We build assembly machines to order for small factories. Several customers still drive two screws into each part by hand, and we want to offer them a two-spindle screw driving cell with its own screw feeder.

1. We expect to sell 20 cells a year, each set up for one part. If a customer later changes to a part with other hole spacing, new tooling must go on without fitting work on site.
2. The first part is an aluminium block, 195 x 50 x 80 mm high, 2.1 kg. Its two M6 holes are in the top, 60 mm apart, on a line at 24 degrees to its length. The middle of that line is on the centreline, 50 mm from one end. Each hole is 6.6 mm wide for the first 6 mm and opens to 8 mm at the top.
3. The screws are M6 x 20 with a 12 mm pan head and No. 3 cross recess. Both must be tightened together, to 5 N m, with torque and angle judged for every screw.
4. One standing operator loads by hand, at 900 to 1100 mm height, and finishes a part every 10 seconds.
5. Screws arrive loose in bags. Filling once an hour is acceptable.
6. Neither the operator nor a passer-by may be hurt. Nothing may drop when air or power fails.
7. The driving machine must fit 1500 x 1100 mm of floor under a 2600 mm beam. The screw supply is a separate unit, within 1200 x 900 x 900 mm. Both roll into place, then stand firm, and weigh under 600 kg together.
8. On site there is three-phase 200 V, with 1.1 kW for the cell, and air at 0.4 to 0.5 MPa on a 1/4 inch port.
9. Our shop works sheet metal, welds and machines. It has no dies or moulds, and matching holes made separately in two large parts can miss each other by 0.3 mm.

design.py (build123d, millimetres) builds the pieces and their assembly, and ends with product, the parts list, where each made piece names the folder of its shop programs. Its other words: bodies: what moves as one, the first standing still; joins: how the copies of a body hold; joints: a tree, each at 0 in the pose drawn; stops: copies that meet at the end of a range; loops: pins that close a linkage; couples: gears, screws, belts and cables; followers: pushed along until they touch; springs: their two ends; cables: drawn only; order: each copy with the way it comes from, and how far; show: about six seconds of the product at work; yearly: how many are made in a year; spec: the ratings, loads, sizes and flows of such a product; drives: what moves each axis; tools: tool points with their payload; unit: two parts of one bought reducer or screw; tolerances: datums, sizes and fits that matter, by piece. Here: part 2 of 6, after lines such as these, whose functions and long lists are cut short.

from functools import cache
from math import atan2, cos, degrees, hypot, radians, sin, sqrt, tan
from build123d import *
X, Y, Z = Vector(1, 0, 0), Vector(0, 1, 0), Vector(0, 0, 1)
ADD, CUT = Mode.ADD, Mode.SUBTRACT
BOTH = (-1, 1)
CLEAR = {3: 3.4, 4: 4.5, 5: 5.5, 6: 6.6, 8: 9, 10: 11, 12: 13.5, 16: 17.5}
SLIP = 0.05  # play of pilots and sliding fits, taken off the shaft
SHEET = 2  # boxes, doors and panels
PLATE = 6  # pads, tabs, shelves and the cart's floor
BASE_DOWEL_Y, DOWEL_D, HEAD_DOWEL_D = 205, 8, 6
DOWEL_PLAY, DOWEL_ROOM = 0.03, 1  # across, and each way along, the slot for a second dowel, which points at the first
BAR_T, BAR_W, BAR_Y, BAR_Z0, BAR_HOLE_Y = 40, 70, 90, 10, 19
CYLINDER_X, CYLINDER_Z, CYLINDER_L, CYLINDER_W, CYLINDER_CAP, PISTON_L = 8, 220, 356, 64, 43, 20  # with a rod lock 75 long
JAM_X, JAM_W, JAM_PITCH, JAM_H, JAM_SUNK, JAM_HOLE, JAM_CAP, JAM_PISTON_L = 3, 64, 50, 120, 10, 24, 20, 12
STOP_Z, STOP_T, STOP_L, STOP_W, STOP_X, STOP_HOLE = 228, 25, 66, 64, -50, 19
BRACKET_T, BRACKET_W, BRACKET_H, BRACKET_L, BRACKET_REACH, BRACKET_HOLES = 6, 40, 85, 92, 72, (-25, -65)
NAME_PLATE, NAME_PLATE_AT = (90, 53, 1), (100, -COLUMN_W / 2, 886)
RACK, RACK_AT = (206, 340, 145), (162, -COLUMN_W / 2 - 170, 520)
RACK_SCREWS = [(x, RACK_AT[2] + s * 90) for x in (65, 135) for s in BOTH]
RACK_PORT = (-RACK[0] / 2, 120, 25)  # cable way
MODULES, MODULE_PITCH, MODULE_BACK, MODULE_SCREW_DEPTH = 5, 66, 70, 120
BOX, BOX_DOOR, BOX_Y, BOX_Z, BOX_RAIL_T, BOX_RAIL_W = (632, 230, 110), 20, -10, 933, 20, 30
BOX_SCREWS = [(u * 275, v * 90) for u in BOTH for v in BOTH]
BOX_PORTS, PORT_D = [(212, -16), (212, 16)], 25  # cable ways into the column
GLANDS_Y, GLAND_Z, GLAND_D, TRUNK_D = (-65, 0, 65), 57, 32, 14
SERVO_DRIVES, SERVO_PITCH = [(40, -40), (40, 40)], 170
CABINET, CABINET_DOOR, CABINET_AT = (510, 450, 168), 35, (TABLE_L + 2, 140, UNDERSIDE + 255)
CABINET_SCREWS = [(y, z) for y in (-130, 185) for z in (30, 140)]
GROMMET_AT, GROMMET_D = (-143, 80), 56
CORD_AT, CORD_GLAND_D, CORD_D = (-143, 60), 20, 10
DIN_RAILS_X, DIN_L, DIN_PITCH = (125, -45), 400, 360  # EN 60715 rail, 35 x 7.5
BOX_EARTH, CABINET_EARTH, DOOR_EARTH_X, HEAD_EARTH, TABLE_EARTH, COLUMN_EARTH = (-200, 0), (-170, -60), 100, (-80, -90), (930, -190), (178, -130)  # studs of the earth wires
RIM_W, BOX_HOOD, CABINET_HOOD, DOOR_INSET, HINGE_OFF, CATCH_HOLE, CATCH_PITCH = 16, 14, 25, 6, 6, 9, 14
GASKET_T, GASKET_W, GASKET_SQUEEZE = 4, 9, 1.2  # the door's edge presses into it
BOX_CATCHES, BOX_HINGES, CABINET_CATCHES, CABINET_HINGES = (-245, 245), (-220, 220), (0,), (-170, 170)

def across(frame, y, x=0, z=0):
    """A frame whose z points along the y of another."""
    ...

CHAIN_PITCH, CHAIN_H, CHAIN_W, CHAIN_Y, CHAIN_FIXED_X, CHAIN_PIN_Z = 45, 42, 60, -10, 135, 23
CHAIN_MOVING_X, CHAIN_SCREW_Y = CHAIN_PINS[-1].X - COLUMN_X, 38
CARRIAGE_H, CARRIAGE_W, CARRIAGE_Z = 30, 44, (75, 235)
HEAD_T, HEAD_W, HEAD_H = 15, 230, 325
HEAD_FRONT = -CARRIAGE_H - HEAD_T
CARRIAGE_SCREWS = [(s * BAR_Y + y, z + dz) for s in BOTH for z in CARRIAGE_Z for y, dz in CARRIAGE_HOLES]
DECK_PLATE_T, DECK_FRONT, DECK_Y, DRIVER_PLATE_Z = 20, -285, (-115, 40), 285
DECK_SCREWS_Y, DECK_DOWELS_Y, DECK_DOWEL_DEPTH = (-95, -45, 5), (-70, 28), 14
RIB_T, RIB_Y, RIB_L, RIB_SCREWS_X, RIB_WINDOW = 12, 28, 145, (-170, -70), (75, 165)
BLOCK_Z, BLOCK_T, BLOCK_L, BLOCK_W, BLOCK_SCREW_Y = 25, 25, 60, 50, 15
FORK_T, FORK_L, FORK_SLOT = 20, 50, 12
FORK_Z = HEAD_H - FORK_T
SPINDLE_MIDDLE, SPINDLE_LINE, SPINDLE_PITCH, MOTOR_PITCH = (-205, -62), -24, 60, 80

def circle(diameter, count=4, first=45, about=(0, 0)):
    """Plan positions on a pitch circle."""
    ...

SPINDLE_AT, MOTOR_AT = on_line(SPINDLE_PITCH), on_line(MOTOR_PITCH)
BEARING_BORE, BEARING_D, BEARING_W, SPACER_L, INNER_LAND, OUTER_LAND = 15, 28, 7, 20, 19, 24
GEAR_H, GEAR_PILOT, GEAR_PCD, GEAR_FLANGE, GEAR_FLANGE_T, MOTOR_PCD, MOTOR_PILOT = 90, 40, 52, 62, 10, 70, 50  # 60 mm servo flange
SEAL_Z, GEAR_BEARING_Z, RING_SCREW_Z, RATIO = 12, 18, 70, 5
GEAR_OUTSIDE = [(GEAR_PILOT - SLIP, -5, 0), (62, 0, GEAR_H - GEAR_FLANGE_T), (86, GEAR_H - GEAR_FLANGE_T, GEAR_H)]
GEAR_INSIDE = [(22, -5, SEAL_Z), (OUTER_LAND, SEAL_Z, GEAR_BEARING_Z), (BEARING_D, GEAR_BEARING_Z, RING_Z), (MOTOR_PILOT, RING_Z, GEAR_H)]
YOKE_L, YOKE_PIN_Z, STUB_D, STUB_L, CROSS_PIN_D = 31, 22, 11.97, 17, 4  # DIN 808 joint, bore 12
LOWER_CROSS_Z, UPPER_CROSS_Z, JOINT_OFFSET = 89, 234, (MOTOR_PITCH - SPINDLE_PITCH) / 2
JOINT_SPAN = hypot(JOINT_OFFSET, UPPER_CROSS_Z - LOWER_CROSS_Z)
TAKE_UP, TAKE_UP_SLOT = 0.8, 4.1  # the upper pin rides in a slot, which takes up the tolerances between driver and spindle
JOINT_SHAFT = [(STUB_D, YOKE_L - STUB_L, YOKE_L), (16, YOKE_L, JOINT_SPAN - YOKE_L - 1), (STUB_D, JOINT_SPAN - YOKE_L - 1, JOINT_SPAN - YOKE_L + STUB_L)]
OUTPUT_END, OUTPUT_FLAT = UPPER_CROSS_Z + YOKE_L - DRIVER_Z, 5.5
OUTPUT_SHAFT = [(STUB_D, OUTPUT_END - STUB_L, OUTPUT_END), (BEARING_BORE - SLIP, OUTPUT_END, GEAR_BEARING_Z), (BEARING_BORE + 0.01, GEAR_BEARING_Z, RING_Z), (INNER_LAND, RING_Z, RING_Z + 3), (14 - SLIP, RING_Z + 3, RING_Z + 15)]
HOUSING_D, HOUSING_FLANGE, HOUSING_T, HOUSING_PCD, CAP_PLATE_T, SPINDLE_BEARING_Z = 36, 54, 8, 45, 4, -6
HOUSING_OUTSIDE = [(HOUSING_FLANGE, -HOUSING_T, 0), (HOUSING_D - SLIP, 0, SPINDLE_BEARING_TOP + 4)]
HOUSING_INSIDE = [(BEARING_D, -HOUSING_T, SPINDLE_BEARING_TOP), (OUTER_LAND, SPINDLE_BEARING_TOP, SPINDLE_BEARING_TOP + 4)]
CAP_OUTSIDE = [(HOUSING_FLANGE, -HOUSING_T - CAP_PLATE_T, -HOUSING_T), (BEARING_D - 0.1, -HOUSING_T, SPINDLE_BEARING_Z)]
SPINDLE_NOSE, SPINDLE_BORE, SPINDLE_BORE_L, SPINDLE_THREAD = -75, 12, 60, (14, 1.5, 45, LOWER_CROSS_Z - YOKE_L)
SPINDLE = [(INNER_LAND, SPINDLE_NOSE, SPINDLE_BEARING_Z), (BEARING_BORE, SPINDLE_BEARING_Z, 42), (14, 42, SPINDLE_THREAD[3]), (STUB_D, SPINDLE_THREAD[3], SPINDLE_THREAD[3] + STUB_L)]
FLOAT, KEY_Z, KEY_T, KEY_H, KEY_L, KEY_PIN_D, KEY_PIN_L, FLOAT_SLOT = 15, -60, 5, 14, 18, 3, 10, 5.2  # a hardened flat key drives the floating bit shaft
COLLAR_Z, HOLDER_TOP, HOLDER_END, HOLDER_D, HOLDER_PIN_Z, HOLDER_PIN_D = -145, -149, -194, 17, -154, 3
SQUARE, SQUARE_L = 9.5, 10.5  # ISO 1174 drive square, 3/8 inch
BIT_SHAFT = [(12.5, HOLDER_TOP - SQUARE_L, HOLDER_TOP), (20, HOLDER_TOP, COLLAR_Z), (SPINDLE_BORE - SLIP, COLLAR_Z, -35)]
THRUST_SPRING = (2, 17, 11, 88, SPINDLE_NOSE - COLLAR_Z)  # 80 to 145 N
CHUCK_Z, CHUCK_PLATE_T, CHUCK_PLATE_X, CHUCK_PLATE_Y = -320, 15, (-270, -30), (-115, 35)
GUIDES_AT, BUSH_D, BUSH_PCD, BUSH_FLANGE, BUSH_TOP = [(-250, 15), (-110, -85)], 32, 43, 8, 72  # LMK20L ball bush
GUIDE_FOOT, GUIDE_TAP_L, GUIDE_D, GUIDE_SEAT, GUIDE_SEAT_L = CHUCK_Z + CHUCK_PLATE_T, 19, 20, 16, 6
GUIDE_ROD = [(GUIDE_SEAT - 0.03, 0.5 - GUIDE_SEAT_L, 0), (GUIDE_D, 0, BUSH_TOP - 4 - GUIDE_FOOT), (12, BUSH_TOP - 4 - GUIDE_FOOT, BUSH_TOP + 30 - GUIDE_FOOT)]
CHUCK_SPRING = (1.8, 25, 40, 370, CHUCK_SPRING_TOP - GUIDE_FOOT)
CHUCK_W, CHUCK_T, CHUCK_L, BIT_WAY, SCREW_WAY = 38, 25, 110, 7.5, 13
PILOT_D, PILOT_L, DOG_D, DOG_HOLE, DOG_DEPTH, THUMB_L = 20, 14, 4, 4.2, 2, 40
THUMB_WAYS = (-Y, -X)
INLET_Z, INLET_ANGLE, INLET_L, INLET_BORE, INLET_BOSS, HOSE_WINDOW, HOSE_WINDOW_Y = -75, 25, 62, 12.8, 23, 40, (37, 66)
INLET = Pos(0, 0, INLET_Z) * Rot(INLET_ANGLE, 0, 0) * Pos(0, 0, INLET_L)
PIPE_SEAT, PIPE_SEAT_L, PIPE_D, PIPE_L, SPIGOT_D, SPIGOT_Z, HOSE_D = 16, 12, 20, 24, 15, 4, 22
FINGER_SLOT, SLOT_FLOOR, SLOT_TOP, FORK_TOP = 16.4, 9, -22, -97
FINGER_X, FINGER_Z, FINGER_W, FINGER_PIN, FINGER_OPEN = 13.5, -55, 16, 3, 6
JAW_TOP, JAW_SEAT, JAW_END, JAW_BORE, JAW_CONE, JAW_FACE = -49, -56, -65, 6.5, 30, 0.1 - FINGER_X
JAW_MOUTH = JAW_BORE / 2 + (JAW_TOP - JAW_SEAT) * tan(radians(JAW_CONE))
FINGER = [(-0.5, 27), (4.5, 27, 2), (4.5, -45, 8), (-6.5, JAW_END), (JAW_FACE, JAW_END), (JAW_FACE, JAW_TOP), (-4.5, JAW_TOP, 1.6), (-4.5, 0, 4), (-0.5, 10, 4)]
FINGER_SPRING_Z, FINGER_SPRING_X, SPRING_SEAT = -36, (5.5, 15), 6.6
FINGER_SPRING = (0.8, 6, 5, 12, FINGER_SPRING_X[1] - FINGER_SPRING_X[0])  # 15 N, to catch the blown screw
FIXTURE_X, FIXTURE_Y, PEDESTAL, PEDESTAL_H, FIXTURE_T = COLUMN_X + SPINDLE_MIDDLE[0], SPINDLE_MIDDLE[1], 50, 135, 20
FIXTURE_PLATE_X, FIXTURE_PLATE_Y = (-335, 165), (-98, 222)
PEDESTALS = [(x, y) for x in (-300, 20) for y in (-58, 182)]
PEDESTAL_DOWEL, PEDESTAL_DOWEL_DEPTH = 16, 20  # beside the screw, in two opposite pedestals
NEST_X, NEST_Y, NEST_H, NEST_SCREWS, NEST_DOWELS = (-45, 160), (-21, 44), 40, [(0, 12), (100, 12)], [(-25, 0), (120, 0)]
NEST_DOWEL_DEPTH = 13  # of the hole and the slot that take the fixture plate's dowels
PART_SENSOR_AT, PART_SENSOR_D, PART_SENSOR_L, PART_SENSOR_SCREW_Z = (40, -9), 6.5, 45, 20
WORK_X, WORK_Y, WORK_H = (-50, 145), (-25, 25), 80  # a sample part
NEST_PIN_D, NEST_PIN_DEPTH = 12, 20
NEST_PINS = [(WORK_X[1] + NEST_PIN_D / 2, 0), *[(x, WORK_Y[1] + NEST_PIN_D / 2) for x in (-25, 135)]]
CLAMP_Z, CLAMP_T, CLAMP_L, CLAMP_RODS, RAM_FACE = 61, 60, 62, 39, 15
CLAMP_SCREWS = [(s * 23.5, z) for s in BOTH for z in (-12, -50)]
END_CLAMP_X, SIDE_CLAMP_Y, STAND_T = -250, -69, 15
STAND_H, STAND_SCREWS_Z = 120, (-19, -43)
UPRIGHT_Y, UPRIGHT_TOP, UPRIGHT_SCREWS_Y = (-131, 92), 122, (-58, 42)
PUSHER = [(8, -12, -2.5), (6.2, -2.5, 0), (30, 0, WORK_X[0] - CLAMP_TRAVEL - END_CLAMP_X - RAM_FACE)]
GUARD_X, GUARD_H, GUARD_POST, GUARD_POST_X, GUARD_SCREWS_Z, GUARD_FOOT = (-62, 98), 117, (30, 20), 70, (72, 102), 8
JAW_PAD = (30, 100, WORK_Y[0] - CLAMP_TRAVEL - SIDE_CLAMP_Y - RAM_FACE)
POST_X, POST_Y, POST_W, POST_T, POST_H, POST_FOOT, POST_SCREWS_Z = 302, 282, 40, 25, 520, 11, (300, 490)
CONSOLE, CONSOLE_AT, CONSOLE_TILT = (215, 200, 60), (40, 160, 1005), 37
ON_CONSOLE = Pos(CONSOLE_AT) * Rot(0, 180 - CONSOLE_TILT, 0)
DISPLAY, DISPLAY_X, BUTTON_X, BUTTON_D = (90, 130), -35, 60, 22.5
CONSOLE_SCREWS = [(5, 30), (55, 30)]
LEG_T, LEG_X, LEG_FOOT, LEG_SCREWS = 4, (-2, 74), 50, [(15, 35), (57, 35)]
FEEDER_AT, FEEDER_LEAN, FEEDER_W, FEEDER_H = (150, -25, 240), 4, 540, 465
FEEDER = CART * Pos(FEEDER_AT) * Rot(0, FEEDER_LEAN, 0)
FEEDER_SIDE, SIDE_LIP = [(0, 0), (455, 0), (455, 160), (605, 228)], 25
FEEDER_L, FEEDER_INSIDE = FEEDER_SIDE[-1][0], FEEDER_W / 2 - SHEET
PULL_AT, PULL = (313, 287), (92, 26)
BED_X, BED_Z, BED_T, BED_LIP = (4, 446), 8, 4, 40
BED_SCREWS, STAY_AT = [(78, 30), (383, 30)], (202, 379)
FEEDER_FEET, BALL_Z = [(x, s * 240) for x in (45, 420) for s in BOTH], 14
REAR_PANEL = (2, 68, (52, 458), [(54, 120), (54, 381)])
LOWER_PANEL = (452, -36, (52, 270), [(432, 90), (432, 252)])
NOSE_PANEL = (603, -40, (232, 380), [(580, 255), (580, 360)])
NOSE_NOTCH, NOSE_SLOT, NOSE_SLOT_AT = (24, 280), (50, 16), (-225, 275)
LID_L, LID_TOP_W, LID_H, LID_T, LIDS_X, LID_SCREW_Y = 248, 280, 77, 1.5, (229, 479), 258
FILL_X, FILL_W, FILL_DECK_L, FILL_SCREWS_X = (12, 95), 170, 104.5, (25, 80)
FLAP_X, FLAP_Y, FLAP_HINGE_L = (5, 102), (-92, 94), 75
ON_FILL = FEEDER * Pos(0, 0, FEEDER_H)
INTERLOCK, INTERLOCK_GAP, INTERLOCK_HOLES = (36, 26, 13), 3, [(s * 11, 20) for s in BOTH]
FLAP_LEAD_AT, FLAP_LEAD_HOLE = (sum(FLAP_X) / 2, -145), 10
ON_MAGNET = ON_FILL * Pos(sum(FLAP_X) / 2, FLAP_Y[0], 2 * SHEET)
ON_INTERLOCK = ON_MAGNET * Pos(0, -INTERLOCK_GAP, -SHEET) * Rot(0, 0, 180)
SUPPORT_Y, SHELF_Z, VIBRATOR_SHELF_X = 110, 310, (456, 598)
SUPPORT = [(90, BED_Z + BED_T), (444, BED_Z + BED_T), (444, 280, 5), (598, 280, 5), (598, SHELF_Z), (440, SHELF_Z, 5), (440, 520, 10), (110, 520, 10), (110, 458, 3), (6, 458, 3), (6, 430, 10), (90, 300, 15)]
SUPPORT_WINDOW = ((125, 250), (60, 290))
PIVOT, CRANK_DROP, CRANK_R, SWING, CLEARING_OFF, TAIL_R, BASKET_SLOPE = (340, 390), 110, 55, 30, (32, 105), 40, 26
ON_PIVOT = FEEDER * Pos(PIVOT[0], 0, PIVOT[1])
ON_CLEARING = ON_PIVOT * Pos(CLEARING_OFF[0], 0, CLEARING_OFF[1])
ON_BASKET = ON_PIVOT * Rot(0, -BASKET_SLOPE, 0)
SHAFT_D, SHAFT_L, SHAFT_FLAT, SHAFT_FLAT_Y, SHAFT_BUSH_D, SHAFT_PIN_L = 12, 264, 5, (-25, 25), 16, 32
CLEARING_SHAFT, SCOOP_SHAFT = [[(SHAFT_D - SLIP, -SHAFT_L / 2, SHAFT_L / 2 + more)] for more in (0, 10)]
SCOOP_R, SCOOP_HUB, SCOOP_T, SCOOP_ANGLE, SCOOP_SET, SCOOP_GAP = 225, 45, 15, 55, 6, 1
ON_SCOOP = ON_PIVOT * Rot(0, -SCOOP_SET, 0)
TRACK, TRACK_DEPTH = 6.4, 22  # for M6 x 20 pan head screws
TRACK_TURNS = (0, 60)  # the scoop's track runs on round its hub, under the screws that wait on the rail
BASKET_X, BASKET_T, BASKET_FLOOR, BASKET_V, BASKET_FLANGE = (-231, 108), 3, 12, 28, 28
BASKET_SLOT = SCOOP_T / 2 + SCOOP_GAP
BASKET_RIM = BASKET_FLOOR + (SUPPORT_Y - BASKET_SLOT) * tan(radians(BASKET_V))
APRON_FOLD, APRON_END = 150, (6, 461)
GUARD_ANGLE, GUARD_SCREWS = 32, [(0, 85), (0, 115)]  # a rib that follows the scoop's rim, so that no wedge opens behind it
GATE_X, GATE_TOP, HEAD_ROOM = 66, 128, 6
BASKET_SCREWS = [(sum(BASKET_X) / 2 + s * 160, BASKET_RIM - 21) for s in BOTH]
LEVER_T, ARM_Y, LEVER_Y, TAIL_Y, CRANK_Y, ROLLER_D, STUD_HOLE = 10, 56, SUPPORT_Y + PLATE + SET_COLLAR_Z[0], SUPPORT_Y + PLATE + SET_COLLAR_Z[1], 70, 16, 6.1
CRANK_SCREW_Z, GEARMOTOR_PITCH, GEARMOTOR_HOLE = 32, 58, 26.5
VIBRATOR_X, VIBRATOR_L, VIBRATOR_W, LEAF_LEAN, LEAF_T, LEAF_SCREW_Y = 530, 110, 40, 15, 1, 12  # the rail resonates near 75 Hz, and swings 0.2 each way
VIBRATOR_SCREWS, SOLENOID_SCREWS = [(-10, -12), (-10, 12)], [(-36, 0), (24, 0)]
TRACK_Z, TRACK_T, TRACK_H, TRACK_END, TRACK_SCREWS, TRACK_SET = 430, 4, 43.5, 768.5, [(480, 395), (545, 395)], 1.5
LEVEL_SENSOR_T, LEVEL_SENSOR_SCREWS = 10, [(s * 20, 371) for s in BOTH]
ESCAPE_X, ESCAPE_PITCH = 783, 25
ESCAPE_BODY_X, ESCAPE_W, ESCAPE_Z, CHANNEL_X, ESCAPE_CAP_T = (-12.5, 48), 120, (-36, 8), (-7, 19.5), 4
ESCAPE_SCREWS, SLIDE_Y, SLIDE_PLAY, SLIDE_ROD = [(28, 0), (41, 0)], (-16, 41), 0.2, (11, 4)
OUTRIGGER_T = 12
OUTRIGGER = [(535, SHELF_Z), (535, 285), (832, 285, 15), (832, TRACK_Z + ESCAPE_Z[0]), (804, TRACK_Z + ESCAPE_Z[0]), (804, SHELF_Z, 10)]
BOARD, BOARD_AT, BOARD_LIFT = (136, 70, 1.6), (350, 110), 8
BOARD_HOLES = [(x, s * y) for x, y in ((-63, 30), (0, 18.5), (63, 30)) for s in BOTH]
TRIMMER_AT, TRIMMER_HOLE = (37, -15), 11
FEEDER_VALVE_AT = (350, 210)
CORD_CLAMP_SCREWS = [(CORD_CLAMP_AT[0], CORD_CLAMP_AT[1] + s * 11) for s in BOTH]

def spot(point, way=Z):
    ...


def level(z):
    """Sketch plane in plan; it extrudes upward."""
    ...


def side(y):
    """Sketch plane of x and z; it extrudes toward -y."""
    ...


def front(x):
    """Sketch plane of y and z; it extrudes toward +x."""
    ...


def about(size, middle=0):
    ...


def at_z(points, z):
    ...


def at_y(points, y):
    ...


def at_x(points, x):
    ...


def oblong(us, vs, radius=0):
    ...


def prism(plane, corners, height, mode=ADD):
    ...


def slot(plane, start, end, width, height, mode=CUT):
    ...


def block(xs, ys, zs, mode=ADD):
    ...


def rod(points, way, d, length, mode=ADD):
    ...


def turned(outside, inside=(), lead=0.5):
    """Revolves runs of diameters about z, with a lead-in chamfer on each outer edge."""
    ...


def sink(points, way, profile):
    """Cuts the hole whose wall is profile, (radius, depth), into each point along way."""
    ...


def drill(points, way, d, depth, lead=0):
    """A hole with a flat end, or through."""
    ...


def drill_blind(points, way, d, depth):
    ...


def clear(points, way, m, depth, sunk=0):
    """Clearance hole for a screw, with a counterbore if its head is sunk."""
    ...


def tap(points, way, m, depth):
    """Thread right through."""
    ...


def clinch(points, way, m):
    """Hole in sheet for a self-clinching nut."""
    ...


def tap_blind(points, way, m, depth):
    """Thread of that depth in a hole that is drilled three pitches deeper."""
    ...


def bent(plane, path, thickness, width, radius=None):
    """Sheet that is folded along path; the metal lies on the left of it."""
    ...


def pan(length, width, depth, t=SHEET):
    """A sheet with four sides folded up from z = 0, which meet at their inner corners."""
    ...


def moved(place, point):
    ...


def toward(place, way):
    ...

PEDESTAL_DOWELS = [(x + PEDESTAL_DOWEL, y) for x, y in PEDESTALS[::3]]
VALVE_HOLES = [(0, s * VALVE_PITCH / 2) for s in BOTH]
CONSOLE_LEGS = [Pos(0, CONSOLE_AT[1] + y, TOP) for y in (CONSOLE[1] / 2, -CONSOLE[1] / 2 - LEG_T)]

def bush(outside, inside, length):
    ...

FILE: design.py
def make_side_bracket():
    with BuildPart() as p:
        bent(front(-BRACKET_W / 2), [(0, -BRACKET_H), (0, 0), (-BRACKET_L, 0)], BRACKET_T, BRACKET_W)
        clear([(0, 0, z) for z in BRACKET_HOLES], -Y, 6, BRACKET_T)
        clear([(0, -BRACKET_REACH, 0)], -Z, 12, BRACKET_T)
    return p.part


def make_name_plate():
    with BuildPart() as p:
        prism(Plane.XY, oblong(about(NAME_PLATE[0]), about(NAME_PLATE[1]), 2), NAME_PLATE[2])
    return p.part


# ---- Boxes


MODULES_Y = [(k - (MODULES - 1) / 2) * MODULE_PITCH for k in range(MODULES)]


def make_rack():
    height, width, depth = RACK
    with BuildPart() as p:
        pan(*RACK)
        clear([(z - RACK_AT[2], width / 2, RACK_AT[0] - x) for x, z in RACK_SCREWS], -Y, 6, SHEET)
        clear([(-height / 2, y, MODULE_SCREW_DEPTH) for y in MODULES_Y], X, 4, SHEET)
        drill([RACK_PORT], X, PORT_D, SHEET)
    return p.part


def make_box_rail():
    with BuildPart() as p:
        block(about(BOX[0]), about(BOX_RAIL_W), (-BOX_RAIL_T, 0))
        clear([(x, 0, 0) for x, _ in BOX_SCREWS[::2]], -Z, 6, BOX_RAIL_T)
    return p.part


def catch_holes(size, catches, z):
    return [(x + s * CATCH_PITCH / 2, size[1] / 2, z) for x in catches for s in BOTH]


SERVO_SCREWS = [(x + s * SERVO_PITCH / 2, y) for x, y in SERVO_DRIVES for s in BOTH]
DIN_SCREWS = [(x, s * DIN_PITCH / 2) for x in DIN_RAILS_X for s in BOTH]


def make_drive_box():
    height, width, depth = BOX
    with BuildPart() as p:
        pan(*BOX)
        clear(at_z(BOX_SCREWS, 0), Z, 6, SHEET)
        drill(at_z(BOX_PORTS, 0), Z, PORT_D, SHEET)
        clinch(at_z(SERVO_SCREWS + [BOX_EARTH], 0), Z, 4)
        drill([(-height / 2, y, GLAND_Z) for y in GLANDS_Y], X, GLAND_D + 0.5, SHEET)
        clinch(catch_holes(BOX, BOX_CATCHES, depth - CATCH_HOLE), -Y, 3)
    return p.part


def make_cabinet():
    height, width, depth = CABINET
    with BuildPart() as p:
        pan(*CABINET)
        clear(at_x(CABINET_SCREWS, -height / 2), X, 6, SHEET)
        clinch(at_z(DIN_SCREWS + [CABINET_EARTH], 0), Z, 4)
        drill(at_y([GROMMET_AT], width / 2), -Y, GROMMET_D, SHEET)
        drill(at_y([CORD_AT], -width / 2), Y, CORD_GLAND_D + 0.5, SHEET)
        clinch(catch_holes(CABINET, CABINET_CATCHES, depth - CATCH_HOLE), -Y, 3)
    return p.part


def rim(size, hood):
    """The frame that is welded on a box's mouth; its top edge is folded out over the door."""
    height, width, _ = size
    with BuildPart() as p:
        bent(side(width / 2), [(-height / 2, 0), (height / 2, 0), (height / 2, hood)], SHEET, width)
        prism(Plane.XY, oblong(about(height - 2 * RIM_W), about(width - 2 * RIM_W), 3), SHEET, CUT)
    return p.part


def make_box_rim():
    return rim(BOX, BOX_HOOD)


def make_cabinet_rim():
    return rim(CABINET, CABINET_HOOD)


def gasket(size):
    length, width = [side_length - 4 * SHEET for side_length in size[:2]]
    with BuildPart() as p:
        prism(Plane.XY, oblong(about(length), about(width), 2), GASKET_T)
        prism(Plane.XY, oblong(about(length - 2 * GASKET_W), about(width - 2 * GASKET_W), 2), GASKET_T, CUT)
    return p.part


def make_box_gasket():
    return gasket(BOX)


def make_cabinet_gasket():
    return gasket(CABINET)


def door(size, depth, catches):
    size = [side_length - 2 * DOOR_INSET for side_length in size[:2]]
    with BuildPart() as p:
        pan(*size, depth)
        clinch(catch_holes(size, catches, depth - CATCH_HOLE), -Y, 3)
        clinch([(DOOR_EARTH_X, -size[1] / 2, depth - CATCH_HOLE)], Y, 4)
    return p.part


def make_box_door():
    return door(BOX, BOX_DOOR, BOX_CATCHES)


def make_cabinet_door():
    return door(CABINET, CABINET_DOOR, CABINET_CATCHES)


def make_console():
    with BuildPart() as p:
        pan(*CONSOLE)
        block(about(DISPLAY[0], DISPLAY_X), about(DISPLAY[1]), (0, SHEET), CUT)
        drill([(BUTTON_X, 0, 0)], Z, BUTTON_D, SHEET)
        clear(at_y(CONSOLE_SCREWS, CONSOLE[1] / 2), -Y, 5, CONSOLE[1])
    return p.part


def make_console_leg():
    holes = [moved(CONSOLE_LEGS[0].inverse() * ON_CONSOLE, point) for point in at_y(CONSOLE_SCREWS, CONSOLE[1] / 2)]
    top = [(x, holes[0].Z + 20 + (x - holes[0].X) * tan(radians(CONSOLE_TILT)), 5) for x in LEG_X[::-1]]
    with BuildPart() as p:
        bent(front(LEG_X[0]), [(0, 5 * LEG_T), (0, 0), (LEG_FOOT, 0)], LEG_T, LEG_X[1] - LEG_X[0])
        prism(side(LEG_T), [(LEG_X[0], 4 * LEG_T), (LEG_X[1], 4 * LEG_T), *top], LEG_T)
        clear(holes, Y, 5, LEG_T)
        clear(at_z(LEG_SCREWS, 0), Z, 6, LEG_T)
    return p.part


# ---- Head


DECK_SCREWS = [(y, z + DECK_PLATE_T / 2) for z in (0, DRIVER_PLATE_Z) for y in DECK_SCREWS_Y]
DECK_DOWELS = [(y, z + DECK_PLATE_T / 2) for z in (0, DRIVER_PLATE_Z) for y in DECK_DOWELS_Y]
DECK_SLOTS = [[(y + s * DOWEL_ROOM, z) for s in BOTH] for y, z in DECK_DOWELS[1::2]]
CARRIAGE_PINS = [((CARRIAGE_W + HEAD_DOWEL_D) / 2 - BAR_Y, z) for z in CARRIAGE_Z]  # the near carriages are pushed against them
BLOCK_SCREWS = [(s * BLOCK_SCREW_Y, BLOCK_Z + BLOCK_T / 2) for s in BOTH]
FORK_SCREWS = [(s * BLOCK_SCREW_Y, FORK_Z + FORK_T / 2) for s in BOTH]
RIB_SCREWS = [(x, RIB_Y) for x in RIB_SCREWS_X]
CHAIN_SCREWS = [(CHAIN_MOVING_X, CHAIN_Y + s * CHAIN_SCREW_Y) for s in BOTH]
GEAR_SCREWS = [q for p in MOTOR_AT for q in circle(GEAR_PCD, about=p)]
HOUSING_SCREWS = [q for p in SPINDLE_AT for q in circle(HOUSING_PCD, first=45 + SPINDLE_LINE, about=p)]
BUSH_SCREWS = [q for p in GUIDES_AT for q in circle(BUSH_PCD, about=p)]


def make_head_plate():
    with BuildPart() as p:
        prism(front(HEAD_FRONT), oblong(about(HEAD_W), (0, HEAD_H), 3), HEAD_T)
        clear(at_x(CARRIAGE_SCREWS, HEAD_FRONT), X, 5, HEAD_T, sunk=6)
        clear(at_x(BLOCK_SCREWS, HEAD_FRONT), X, 8, HEAD_T, sunk=9)
        clear(at_x(FORK_SCREWS, HEAD_FRONT), X, 6, HEAD_T, sunk=7)
        clear(at_x(DECK_SCREWS, -CARRIAGE_H), -X, 6, HEAD_T, sunk=7)
        drill(at_x(DECK_DOWELS[::2] + CARRIAGE_PINS, HEAD_FRONT), X, HEAD_DOWEL_D, HEAD_T)
        for ends in DECK_SLOTS:
            slot(front(HEAD_FRONT), *ends, HEAD_DOWEL_D + DOWEL_PLAY, HEAD_T)
    return p.part


def deck_plate():
    """What the driver plate and the spindle plate have in common."""
    prism(Plane.XY, [(DECK_FRONT, DECK_Y[0], 10), (HEAD_FRONT, DECK_Y[0]), (HEAD_FRONT, DECK_Y[1]), (DECK_FRONT, DECK_Y[1], 10)], DECK_PLATE_T)
    tap_blind([(HEAD_FRONT, y, DECK_PLATE_T / 2) for y in DECK_SCREWS_Y], -X, 6, 14)
    drill_blind([(HEAD_FRONT, y, DECK_PLATE_T / 2) for y in DECK_DOWELS_Y], -X, HEAD_DOWEL_D, DECK_DOWEL_DEPTH + 3)
    clear(at_z(RIB_SCREWS, 0), Z, 6, DECK_PLATE_T)


def make_driver_plate():
    with BuildPart() as p:
        deck_plate()
        drill(at_z(MOTOR_AT, DECK_PLATE_T), -Z, GEAR_PILOT, DECK_PLATE_T, lead=0.5)
        clear(at_z(GEAR_SCREWS, 0), Z, 5, DECK_PLATE_T)
        tap(at_z(CHAIN_SCREWS, 0), Z, 5, DECK_PLATE_T)
        tap(at_z([HEAD_EARTH], 0), Z, 4, DECK_PLATE_T)
    return p.part


def make_spindle_plate():
    with BuildPart() as p:
        deck_plate()
        drill(at_z(SPINDLE_AT, 0), Z, HOUSING_D, DECK_PLATE_T, lead=0.5)
        drill(at_z(GUIDES_AT, 0), Z, BUSH_D, DECK_PLATE_T, lead=0.5)
        tap(at_z(HOUSING_SCREWS, 0), Z, 4, DECK_PLATE_T)
        tap(at_z(BUSH_SCREWS, 0), Z, 5, DECK_PLATE_T)
    return p.part


def make_head_rib():
    height, xs = DRIVER_PLATE_Z - DECK_PLATE_T, (HEAD_FRONT - RIB_L, HEAD_FRONT)
    with BuildPart() as p:
        prism(side(RIB_T / 2), oblong(xs, (0, height)), RIB_T)
        prism(side(RIB_T / 2), oblong(about(RIB_WINDOW[0], sum(xs) / 2), about(RIB_WINDOW[1], height / 2), 20), RIB_T, CUT)
        tap_blind([(x, 0, 0) for x in RIB_SCREWS_X], Z, 6, 17)
        tap_blind([(x, 0, height) for x in RIB_SCREWS_X], -Z, 6, 17)
    return p.part


def make_drive_block():
    with BuildPart() as p:
        block((-CARRIAGE_H, BLOCK_L - CARRIAGE_H), about(BLOCK_W), (0, BLOCK_T))
        clear([(CYLINDER_X, 0, 0)], Z, 16, BLOCK_T)
        tap_blind([(-CARRIAGE_H, y, BLOCK_T / 2) for y, _ in BLOCK_SCREWS], X, 8, 16)
    return p.part


def make_jam_fork():
    with BuildPart() as p:
        block((-CARRIAGE_H, FORK_L - CARRIAGE_H), about(BLOCK_W), (0, FORK_T))
        slot(Plane.XY, (JAM_X, 0), (FORK_L, 0), FORK_SLOT, FORK_T)
        tap_blind([(-CARRIAGE_H, y, FORK_T / 2) for y, _ in FORK_SCREWS], X, 6, 14)
    return p.part


def make_gear_housing():
    with BuildPart() as p:
        turned(GEAR_OUTSIDE, GEAR_INSIDE)
        prism(level(GEAR_OUTSIDE[0][1]), oblong(about(GEAR_FLANGE + 1), about(GEAR_FLANGE + 1), 7), 2 * GEAR_H, Mode.INTERSECT)
        tap(at_z(circle(MOTOR_PCD), GEAR_H), -Z, 4, GEAR_FLANGE_T)
        tap_blind(at_z(circle(GEAR_PCD), 0), Z, 5, 12)
        tap([(0, GEAR_FLANGE / 2, RING_SCREW_Z)], -Y, 5, GEAR_FLANGE / 2)
    return p.part


def cross_holes(heights, d):
    drill([(0, -20, z) for z in heights], Y, d, 40)


def make_output_shaft():
    with BuildPart() as p:
        turned(OUTPUT_SHAFT)
        block((OUTPUT_FLAT, INNER_LAND), about(INNER_LAND), OUTPUT_SHAFT[-1][1:], CUT)
        cross_holes([OUTPUT_END - YOKE_L + YOKE_PIN_Z], CROSS_PIN_D)
    return p.part


def make_joint_shaft():
    with BuildPart() as p:
        turned(JOINT_SHAFT)
        cross_holes([YOKE_PIN_Z], CROSS_PIN_D)
        slot(side(STUB_D), *[(0, JOINT_SPAN - YOKE_PIN_Z + s * TAKE_UP) for s in BOTH], TAKE_UP_SLOT, 2 * STUB_D)
    return p.part


def make_inner_spacer():
    return bush(INNER_LAND, BEARING_BORE + 0.1, SPACER_L)


def make_outer_spacer():
    return bush(BEARING_D - 0.1, OUTER_LAND, SPACER_L)


def make_bearing_housing():
    with BuildPart() as p:
        turned(HOUSING_OUTSIDE, HOUSING_INSIDE)
        clear(at_z(circle(HOUSING_PCD), -HOUSING_T), Z, 4, HOUSING_T)
    return p.part


def make_bearing_cap():
    with BuildPart() as p:
        turned(CAP_OUTSIDE, [(OUTER_LAND, CAP_OUTSIDE[0][1], SPINDLE_BEARING_Z)], lead=0.3)
        clear(at_z(circle(HOUSING_PCD), CAP_OUTSIDE[0][1]), Z, 4, CAP_PLATE_T)
    return p.part


KEY_ENDS = [(0, KEY_Z + s * (KEY_H - KEY_T) / 2) for s in BOTH]
FLOAT_ENDS = [(0, KEY_Z - (KEY_H - FLOAT_SLOT) / 2), (0, KEY_Z + (KEY_H - FLOAT_SLOT) / 2 + FLOAT)]


def make_spindle():
    with BuildPart() as p:
        turned(SPINDLE)
        drill_blind([(0, 0, SPINDLE_NOSE)], Z, SPINDLE_BORE, SPINDLE_BORE_L)
        slot(side(INNER_LAND), *FLOAT_ENDS, FLOAT_SLOT, 2 * INNER_LAND)
        drill([(INNER_LAND, 0, KEY_Z)], -X, KEY_PIN_D + 0.5, 2 * INNER_LAND)  # to drive the key's pin in and out
        cross_holes([LOWER_CROSS_Z - YOKE_PIN_Z], CROSS_PIN_D)
    return p.part


def make_float_key():
    with BuildPart() as p:
        slot(side(KEY_L / 2), *[(x, z - KEY_Z) for x, z in KEY_ENDS], KEY_T - 0.03, KEY_L, ADD)
        drill([(KEY_T / 2, 0, 0)], -X, KEY_PIN_D + 0.1, KEY_T)
    return p.part


def make_bit_shaft():
    with BuildPart() as p:
        turned(BIT_SHAFT)
        with BuildSketch(level(HOLDER_TOP)) as flats:
            Circle(BIT_SHAFT[0][0])
            Rectangle(SQUARE, SQUARE, mode=CUT)
        extrude(flats.sketch, amount=-SQUARE_L, mode=CUT)
        cross_holes([HOLDER_PIN_Z], HOLDER_PIN_D)
        slot(side(SPINDLE_BORE), *KEY_ENDS, KEY_T + SLIP, 2 * SPINDLE_BORE)
        drill([(SPINDLE_BORE, 0, KEY_Z)], -X, KEY_PIN_D, 2 * SPINDLE_BORE)
    return p.part


def coil(wire, outside, coils, free, fitted):
    with BuildPart() as p:
        turned([(outside, 0, fitted)], [(outside - 2 * wire, 0, fitted)], lead=wire)
    return p.part


def make_thrust_spring():
    return coil(*THRUST_SPRING)


def make_chuck_spring():
    return coil(*CHUCK_SPRING)


def make_finger_spring():
    return coil(*FINGER_SPRING)


def make_guide_rod():
    with BuildPart() as p:
        turned(GUIDE_ROD, lead=0.8)
        tap_blind([(0, 0, GUIDE_ROD[0][1])], Z, 8, GUIDE_TAP_L)
    return p.part


THUMB_TIPS = [Vector(x, y, CHUCK_PLATE_T / 2) + way * (PILOT_D / 2 - DOG_DEPTH) for (x, y), way in zip(SPINDLE_AT, THUMB_WAYS)]


def make_chuck_plate():
    with BuildPart() as p:
        prism(Plane.XY, oblong(CHUCK_PLATE_X, CHUCK_PLATE_Y, 10), CHUCK_PLATE_T)
        drill(at_z(SPINDLE_AT, 0), Z, PILOT_D, CHUCK_PLATE_T, lead=0.5)
        clear(at_z(GUIDES_AT, 0), Z, 8, CHUCK_PLATE_T)
        drill(at_z(GUIDES_AT, CHUCK_PLATE_T), -Z, GUIDE_SEAT, GUIDE_SEAT_L)
        drill([(STOP_X, -BAR_Y, 0)], Z, STOP_HOLE, CHUCK_PLATE_T)
        for (x, y), s, way in zip(SPINDLE_AT, (1, -1), THUMB_WAYS):
            slot(Plane.XY, *[(x, y + s * along) for along in HOSE_WINDOW_Y], HOSE_WINDOW, CHUCK_PLATE_T)
            tap([(x, y, CHUCK_PLATE_T / 2)], way, 6, 2 * THUMB_L)
    return p.part

def make_chuck_body():
    half, slope = CHUCK_T / 2, tan(radians(INLET_ANGLE))
    _, lip_y, lip_z = moved(INLET, (0, -INLET_BOSS / 2, 0))
    boss = [(-half, lip_z - (lip_y + half) * slope, 4.5), (lip_y, lip_z), (-half, lip_z + (lip_y + half) / slope, 10)]
    mouth, down = INLET.position, toward(INLET, -Z)
    with BuildPart() as p:
        prism(front(-CHUCK_W / 2), [(half, -CHUCK_L), (half, 0), (-half, 0), *boss, (-half, -CHUCK_L)], CHUCK_W)
        prism(front(-CHUCK_W / 2), oblong(about(FINGER_SLOT), (-2 * CHUCK_L, FORK_TOP), 4.5), CHUCK_W, CUT)
        for s in BOTH:
            prism(front(s * (SLOT_FLOOR + 10) - 10), oblong(about(FINGER_SLOT), (-2 * CHUCK_L, SLOT_TOP), 4.5), 20, CUT)
            drill([(s * SLOT_FLOOR, 0, FINGER_SPRING_Z)], X * -s, SPRING_SEAT, SLOT_FLOOR - FINGER_SPRING_X[0])
        rod([(0, 0, 0)], Z, PILOT_D - SLIP, PILOT_L)
        for way in (Y, -X):
            drill([Z * CHUCK_PLATE_T / 2 + way * PILOT_D / 2], -way, DOG_HOLE, DOG_DEPTH)
        drill([(0, 0, PILOT_L)], -Z, BIT_WAY, CHUCK_L + PILOT_L)
        drill_blind([(0, 0, -CHUCK_L)], Z, SCREW_WAY, CHUCK_L + INLET_Z + 6)
        drill_blind([mouth], down, INLET_BORE, INLET_L)
        drill([mouth], down, PIPE_SEAT, PIPE_SEAT_L)
        tap([moved(INLET, (-CHUCK_W / 2, 0, -PIPE_SEAT_L / 2))], X, 4, CHUCK_W / 2)
        drill([(s * FINGER_X, half, FINGER_Z) for s in BOTH], -Y, FINGER_PIN, 2 * CHUCK_T)
    return p.part


def make_chuck_finger():
    with BuildPart() as p:
        prism(side(FINGER_W / 2), FINGER, FINGER_W)
        sink([(-FINGER_X, 0, JAW_TOP + 2)], -Z, [(JAW_MOUTH, 0), (JAW_MOUTH, 2), (JAW_BORE / 2, JAW_TOP + 2 - JAW_SEAT), (JAW_BORE / 2, JAW_TOP + 2 - JAW_END)])
        drill([(0, -FINGER_W / 2, 0)], Y, FINGER_PIN + 0.2, FINGER_W)
        drill([(FINGER[0][0], 0, FINGER_SPRING_Z - FINGER_Z)], X, SPRING_SEAT, FINGER_SPRING_X[1] - FINGER_X - FINGER[0][0])
    return p.part


def make_feed_pipe():
    with BuildPart() as p:
        turned([(PIPE_SEAT - SLIP, -PIPE_SEAT_L + 0.5, 0), (PIPE_D, 0, SPIGOT_Z), (SPIGOT_D, SPIGOT_Z, PIPE_L)], [(INLET_BORE, -PIPE_SEAT_L + 0.5, PIPE_L)], lead=0.4)
    return p.part


# ---- Fixture


def make_pedestal():
    # The two pedestals that take no dowels are drawn with the same holes
    with BuildPart() as p:
        block(about(PEDESTAL), about(PEDESTAL), (0, PEDESTAL_H))
        tap_blind([(0, 0, 0)], Z, 8, 18)
        tap_blind([(0, 0, PEDESTAL_H)], -Z, 8, 18)
        drill_blind([(PEDESTAL_DOWEL, 0, 0)], Z, DOWEL_D, PEDESTAL_DOWEL_DEPTH + 3)
        drill_blind([(PEDESTAL_DOWEL, 0, PEDESTAL_H)], -Z, DOWEL_D, PEDESTAL_DOWEL_DEPTH + 3)
    return p.part


STAND_FEET = [(END_CLAMP_X + z, (CLAMP_T + STAND_T) / 2) for z in STAND_SCREWS_Z]
UPRIGHT_SCREWS = [(y, -FIXTURE_T / 2) for y in UPRIGHT_SCREWS_Y]
GUARD_FEET = [(GUARD_POST_X + s * GUARD_FOOT, FIXTURE_PLATE_Y[0] + GUARD_POST[1] / 2) for s in BOTH]
GUARD_PLATE_SCREWS = [(GUARD_POST_X, z) for z in GUARD_SCREWS_Z]
NEST_SLOT = [(NEST_DOWELS[1][0] + s * DOWEL_ROOM, NEST_DOWELS[1][1]) for s in BOTH]


def make_fixture_plate():
    with BuildPart() as p:
        prism(level(-FIXTURE_T), oblong(FIXTURE_PLATE_X, FIXTURE_PLATE_Y, 3), FIXTURE_T)
        clear(at_z(PEDESTALS + NEST_SCREWS, 0), -Z, 8, FIXTURE_T)
        clear(at_z(STAND_FEET + GUARD_FEET, 0), -Z, 6, FIXTURE_T)
        drill(at_z(PEDESTAL_DOWELS + NEST_DOWELS, 0), -Z, DOWEL_D, FIXTURE_T)
        clear(at_z([PART_SENSOR_AT], 0), -Z, 8, FIXTURE_T)
        tap_blind(at_x(UPRIGHT_SCREWS, FIXTURE_PLATE_X[1]), -X, 6, 17)
    return p.part


def make_nest():
    with BuildPart() as p:
        block(NEST_X, NEST_Y, (0, NEST_H))
        tap_blind(at_z(NEST_SCREWS, 0), Z, 8, 18)
        drill_blind(at_z(NEST_PINS, NEST_H), -Z, NEST_PIN_D, NEST_PIN_DEPTH + 3)
        drill_blind(at_z(NEST_DOWELS[:1], 0), Z, DOWEL_D, NEST_DOWEL_DEPTH)
        slot(Plane.XY, *NEST_SLOT, DOWEL_D + DOWEL_PLAY, NEST_DOWEL_DEPTH)
        clear(at_z([PART_SENSOR_AT], NEST_H), -Z, 6, NEST_H)
        tap([(*PART_SENSOR_AT, PART_SENSOR_SCREW_Z)], -Y, 4, NEST_H)
    return p.part


def make_workpiece():
    with BuildPart() as p:
        block(WORK_X, WORK_Y, (0, WORK_H))
        holes = [(x - SPINDLE_MIDDLE[0], y - SPINDLE_MIDDLE[1], WORK_H) for x, y in SPINDLE_AT]
        tap_blind(holes, -Z, 6, 22)
        drill(holes, -Z, CLEAR[6], 6, lead=0.7)  # the screw's tip stands in here before the jaws open
    return p.part


def make_clamp_stand():
    with BuildPart() as p:
        prism(front(CLAMP_T / 2), oblong(about(STAND_H, STAND_H / 2 - CLAMP_Z), (-CLAMP_L, 0)), STAND_T)
        tap(at_x(CLAMP_SCREWS, CLAMP_T / 2), X, 6, STAND_T)
        tap_blind([((CLAMP_T + STAND_T) / 2, -CLAMP_Z, z) for z in STAND_SCREWS_Z], Y, 6, 17)
    return p.part


def make_clamp_upright():
    with BuildPart() as p:
        prism(front(0), oblong(UPRIGHT_Y, (-FIXTURE_T - PEDESTAL_H, UPRIGHT_TOP), 2), STAND_T)
        tap([(0, SIDE_CLAMP_Y + z, CLAMP_Z + y) for y, z in CLAMP_SCREWS], X, 6, STAND_T)
        clear(at_x(UPRIGHT_SCREWS, 0), X, 6, STAND_T)
    return p.part


def make_pusher():
    with BuildPart() as p:
        turned(PUSHER, lead=0.8)
        cross_holes([PUSHER[2][2] / 2], CLEAR[6])  # for a tommy bar
    return p.part


JAW_SCREWS = [(0, s * CLAMP_RODS) for s in BOTH]


def make_side_guard():
    with BuildPart() as p:
        prism(side(0), oblong(GUARD_X, (0, GUARD_H), 4), PLATE)
        clear(at_y(GUARD_PLATE_SCREWS, 0), -Y, 6, PLATE)
    return p.part


def make_guard_post():
    with BuildPart() as p:
        block(about(GUARD_POST[0], GUARD_POST_X), (0, GUARD_POST[1]), (0, GUARD_H))
        tap_blind([(x, GUARD_POST[1] / 2, 0) for x, _ in GUARD_FEET], Z, 6, 17)
        tap(at_y(GUARD_PLATE_SCREWS, 0), Y, 6, GUARD_POST[1])
    return p.part


def make_jaw_pad():
    width, height, thickness = JAW_PAD
    with BuildPart() as p:
        prism(Plane.XY, oblong(about(width), about(height), 2), thickness)
        clear(at_z(JAW_SCREWS, thickness), -Z, 8, thickness, sunk=9)
    return p.part


def make_sensor_post():
    with BuildPart() as p:
        block(about(POST_W), about(POST_T), (0, POST_H))
        tap_blind([(s * POST_FOOT, 0, 0) for s in BOTH], Z, 6, 17)
        clear([(0, -POST_T / 2, z) for z in POST_SCREWS_Z], Y, 5, POST_T)
    return p.part


# ---- Feeder


def make_feeder_bed():
    with BuildPart() as p:
        top, half = BED_Z + BED_LIP, FEEDER_INSIDE
        bent(front(BED_X[0]), [(-half, top), (-half, BED_Z), (half, BED_Z), (half, top)], BED_T, BED_X[1] - BED_X[0])
        clear(at_z(FEEDER_FEET, BED_Z), Z, 10, BED_T)
        tap(at_z(CORD_CLAMP_SCREWS, BED_Z), Z, 4, BED_T)
        tap(at_y(BED_SCREWS, -half), Y, 4, 2 * half)
    return p.part


SIDE_SCREWS = BED_SCREWS + REAR_PANEL[3] + LOWER_PANEL[3] + NOSE_PANEL[3] + [STAY_AT]


def make_feeder_near_side():
    seam = FEEDER_H - 5 * SHEET
    with BuildPart() as p:
        prism(side(SHEET), FEEDER_SIDE + [(FEEDER_L, seam), (0, seam)], SHEET)
        bent(front(0), [(SIDE_LIP, FEEDER_H), (0, FEEDER_H), (0, seam - SHEET)], SHEET, FEEDER_L)
        block(about(PULL[0], PULL_AT[0]), (0, SHEET), about(PULL[1], PULL_AT[1]), CUT)
        clear(at_y(SIDE_SCREWS, 0), Y, 4, SHEET)
        clinch([(x, FEEDER_W / 2 - LID_SCREW_Y, FEEDER_H) for x in LIDS_X + FILL_SCREWS_X], -Z, 4)
    return p.part


def make_feeder_far_side():
    with BuildPart() as p:
        add(mirror(make_feeder_near_side(), Plane.XZ, mode=Mode.PRIVATE))
        drill([(BOARD_AT[0] - TRIMMER_AT[0], 0, BOARD_AT[1] + TRIMMER_AT[1])], -Y, TRIMMER_HOLE, SHEET)  # for tuning the vibrator
    return p.part


def panel(face, reach, zs, screws):
    half = FEEDER_INSIDE
    path = [(face + reach, half), (face, half), (face, -half), (face + reach, -half)]
    bent(level(zs[0]), path if reach > 0 else path[::-1], SHEET, zs[1] - zs[0])
    for s in BOTH:
        clinch(at_y(screws, s * half), Y * -s, 4)


def make_rear_panel():
    with BuildPart() as p:
        panel(*REAR_PANEL)
    return p.part


def make_lower_panel():
    with BuildPart() as p:
        panel(*LOWER_PANEL)
    return p.part


def make_nose_panel():
    face, _, (_, top), _ = NOSE_PANEL
    with BuildPart() as p:
        panel(*NOSE_PANEL)
        block((face - SHEET, face), about(NOSE_NOTCH[0]), (NOSE_NOTCH[1], top), CUT)
        prism(front(face - SHEET), oblong(about(NOSE_SLOT[0], NOSE_SLOT_AT[0]), about(NOSE_SLOT[1], NOSE_SLOT_AT[1]), 3), SHEET, CUT)
        clinch(at_x(LEVEL_SENSOR_SCREWS, face), -X, 4)
    return p.part


def make_feeder_lid():
    half = [(LID_TOP_W / 2, LID_H - LID_T), (FEEDER_W / 2 - SIDE_LIP, 0), (FEEDER_W / 2, 0)]
    with BuildPart() as p:
        bent(front(-LID_L / 2), [(-y, z) for y, z in half[::-1]] + half, LID_T, LID_L)
        clear([(0, s * LID_SCREW_Y, 0) for s in BOTH], Z, 4, LID_T)
    return p.part


def make_lid_end():
    """Shuts the arch of the rear lid."""
    half = [(FEEDER_W / 2 - SIDE_LIP, 0), (LID_TOP_W / 2, LID_H - LID_T, LID_T)]
    with BuildPart() as p:
        prism(front(-LID_L / 2), half + [(-y, *rest) for y, *rest in half[::-1]], LID_T)
    return p.part


FILL_SCREWS = [(x, s * LID_SCREW_Y) for x in FILL_SCREWS_X for s in BOTH]


def make_fill_deck():
    with BuildPart() as p:
        prism(Plane.XY, oblong((0, FILL_DECK_L), about(FEEDER_W), 2), SHEET)
        prism(Plane.XY, oblong(FILL_X, about(FILL_W), 5), SHEET, CUT)
        clear(at_z(FILL_SCREWS, 0), Z, 4, SHEET)
        drill(at_z([FLAP_LEAD_AT], 0), Z, FLAP_LEAD_HOLE, SHEET)
        clinch([moved(ON_FILL.inverse() * ON_INTERLOCK, point) for point in at_z(INTERLOCK_HOLES, 0)], -Z, 4)
    return p.part


def make_fill_flap():
    with BuildPart() as p:
        prism(level(SHEET), oblong(FLAP_X, FLAP_Y, 4), SHEET)
        clinch([moved(ON_FILL.inverse() * ON_MAGNET, point) for point in at_z(INTERLOCK_HOLES, 0)], -Z, 4)
    return p.part


CRANK_AT = (PIVOT[0], PIVOT[1] - CRANK_DROP)
GEARMOTOR_SCREWS = [(CRANK_AT[0] + u * GEARMOTOR_PITCH / 2, CRANK_AT[1] + v * GEARMOTOR_PITCH / 2) for u in BOTH for v in BOTH]


def support():
    """What the two plates that carry the feeder's works have in common."""
    prism(side(PLATE / 2), SUPPORT, PLATE)
    prism(side(PLATE / 2), oblong(*SUPPORT_WINDOW, 20), PLATE, CUT)
    drill(at_y([PIVOT, (PIVOT[0] + CLEARING_OFF[0], PIVOT[1] + CLEARING_OFF[1])], -PLATE / 2), Y, SHAFT_BUSH_D, PLATE)
    clear([moved(FEEDER.inverse() * ON_BASKET, point) for point in at_y(BASKET_SCREWS, -PLATE / 2)], Y, 4, PLATE)
    tap(at_y([STAY_AT], -PLATE / 2), Y, 4, PLATE)


def make_near_support():
    with BuildPart() as p:
        support()
        tap([(FEEDER_VALVE_AT[0] + x, -PLATE / 2, FEEDER_VALVE_AT[1]) for _, x in VALVE_HOLES], Y, 5, PLATE)
    return p.part


def make_far_support():
    with BuildPart() as p:
        support()
        drill(at_y([CRANK_AT], -PLATE / 2), Y, GEARMOTOR_HOLE, PLATE)
        tap(at_y(GEARMOTOR_SCREWS, -PLATE / 2), Y, 5, PLATE)
        tap([(BOARD_AT[0] + x, -PLATE / 2, BOARD_AT[1] + z) for x, z in BOARD_HOLES], Y, 3, PLATE)
    return p.part


def make_vibrator_shelf():
    with BuildPart() as p:
        prism(Plane.XY, oblong([x - VIBRATOR_X for x in VIBRATOR_SHELF_X], about(2 * (SUPPORT_Y + PLATE) + 12), 3), PLATE)
        clear(at_z(VIBRATOR_SCREWS, 0), Z, 6, PLATE)
    return p.part


def make_outrigger():
    with BuildPart() as p:
        prism(side(OUTRIGGER_T / 2), OUTRIGGER, OUTRIGGER_T)
        tap_blind([(ESCAPE_X + x, y, TRACK_Z + ESCAPE_Z[0]) for x, y in ESCAPE_SCREWS], -Z, 5, 14)
    return p.part


def make_basket_half():
    """Both sides are the same piece, turned end for end."""
    length, middle = BASKET_X[1] - BASKET_X[0], sum(BASKET_X) / 2
    with BuildPart() as p:
        bent(front(-length / 2), [(SUPPORT_Y, BASKET_RIM - BASKET_FLANGE), (SUPPORT_Y, BASKET_RIM), (BASKET_SLOT, BASKET_FLOOR)], BASKET_T, length)
        tap([(x - middle, SUPPORT_Y, z) for x, z in BASKET_SCREWS], -Y, 4, BASKET_T)
    return p.part


def make_basket_end():
    """The low end of the basket; its upper part is an apron under the rear two thirds of the filling hole."""
    x, _, z = moved(ON_BASKET.inverse() * FEEDER, *at_y([APRON_END], 0))
    with BuildPart() as p:
        bent(side(SUPPORT_Y - 0.5), [(BASKET_X[0], 0), (BASKET_X[0], APRON_FOLD), (x, z)], BASKET_T, 2 * SUPPORT_Y - 1)
        clear(at_x(GUARD_SCREWS, BASKET_X[0]), -X, 4, BASKET_T)
    return p.part


def make_scoop_guard():
    radius, low = SCOOP_R + SCOOP_GAP, BASKET_FLOOR - 2 * BASKET_T
    tip = (-radius * cos(radians(GUARD_ANGLE)), radius * sin(radians(GUARD_ANGLE)))
    with BuildPart() as p:
        prism(side(BASKET_SLOT - 0.5), [(BASKET_X[0], low), (tip[0], low), tip, (BASKET_X[0], -BASKET_X[0] * tan(radians(GUARD_ANGLE)))], 2 * BASKET_SLOT - 1)
        drill([(0, -SCOOP_T, 0)], Y, 2 * radius, 2 * SCOOP_T)
        tap_blind(at_x(GUARD_SCREWS, BASKET_X[0]), X, 4, 10)
    return p.part


def make_basket_gate():
    """The high end of the basket. Only a screw that hangs in the rail passes under it."""
    def floor(height):
        return height / cos(radians(BASKET_SLOPE)) + (GATE_X + BASKET_T) * tan(radians(BASKET_SLOPE))

    edge = SUPPORT_Y - 0.5
    rise = (edge - BASKET_SLOT) * tan(radians(BASKET_V))
    half = [(BASKET_SLOT, floor(BASKET_FLOOR)), (edge, floor(BASKET_FLOOR + rise)), (edge, GATE_TOP, 3)]
    with BuildPart() as p:
        prism(front(GATE_X), half + [(-y, *rest) for y, *rest in half[::-1]], BASKET_T)
    return p.part


def make_scoop():
    tip = (-sqrt(SCOOP_R**2 - SCOOP_HUB**2), SCOOP_HUB)
    heel, root = [(-r * cos(radians(angle)), -r * sin(radians(angle))) for r, angle in ((SCOOP_R, SCOOP_ANGLE), (SCOOP_HUB, SCOOP_ANGLE + 15))]
    with BuildPart() as p:
        with BuildSketch(side(SCOOP_T / 2)):
            with BuildLine():
                Line((0, SCOOP_HUB), tip)
                RadiusArc(tip, heel, -SCOOP_R)
                Line(heel, root)
                ThreePointArc(root, (SCOOP_HUB, 0), (0, SCOOP_HUB))
            make_face()
        extrude(amount=SCOOP_T, dir=-Y)
        with Locations(*[Rot(0, turn, 0) for turn in TRACK_TURNS]):
            block(about(2 * SCOOP_R), about(TRACK), (SCOOP_HUB - TRACK_DEPTH, SCOOP_HUB + 1), CUT)
        drill([(0, -SCOOP_T / 2, 0)], Y, SHAFT_D, SCOOP_T)
        drill([(0, 0, -SCOOP_HUB - 1)], Z, CROSS_PIN_D, 2 * SCOOP_HUB)
    return p.part


LEVER_TURN = degrees(atan2(*CLEARING_OFF))
ON_TAIL, ON_LEVER = [frame * Pos(0, y, 0) * Rot(0, LEVER_TURN, 0) for frame, y in ((ON_PIVOT, TAIL_Y), (ON_CLEARING, LEVER_Y))]
# The spring pins of scoop, arm, tail lever and clearing lever; each lies along the z of its place
SHAFT_PINS = [ON_SCOOP, *[frame * spot((0, LEVER_T / 2, 0), X) for frame in (ON_PIVOT * Pos(0, ARM_Y, 0), ON_TAIL, ON_LEVER)]]


def pin_holes(shaft, pins):
    for place in pins:
        place = shaft.inverse() * place
        drill([moved(place, (0, 0, -SHAFT_D))], toward(place, Z), CROSS_PIN_D, 2 * SHAFT_D)


def make_scoop_shaft():
    with BuildPart() as p:
        turned(SCOOP_SHAFT)
        pin_holes(across(ON_PIVOT, 0), SHAFT_PINS[:3])
    return p.part
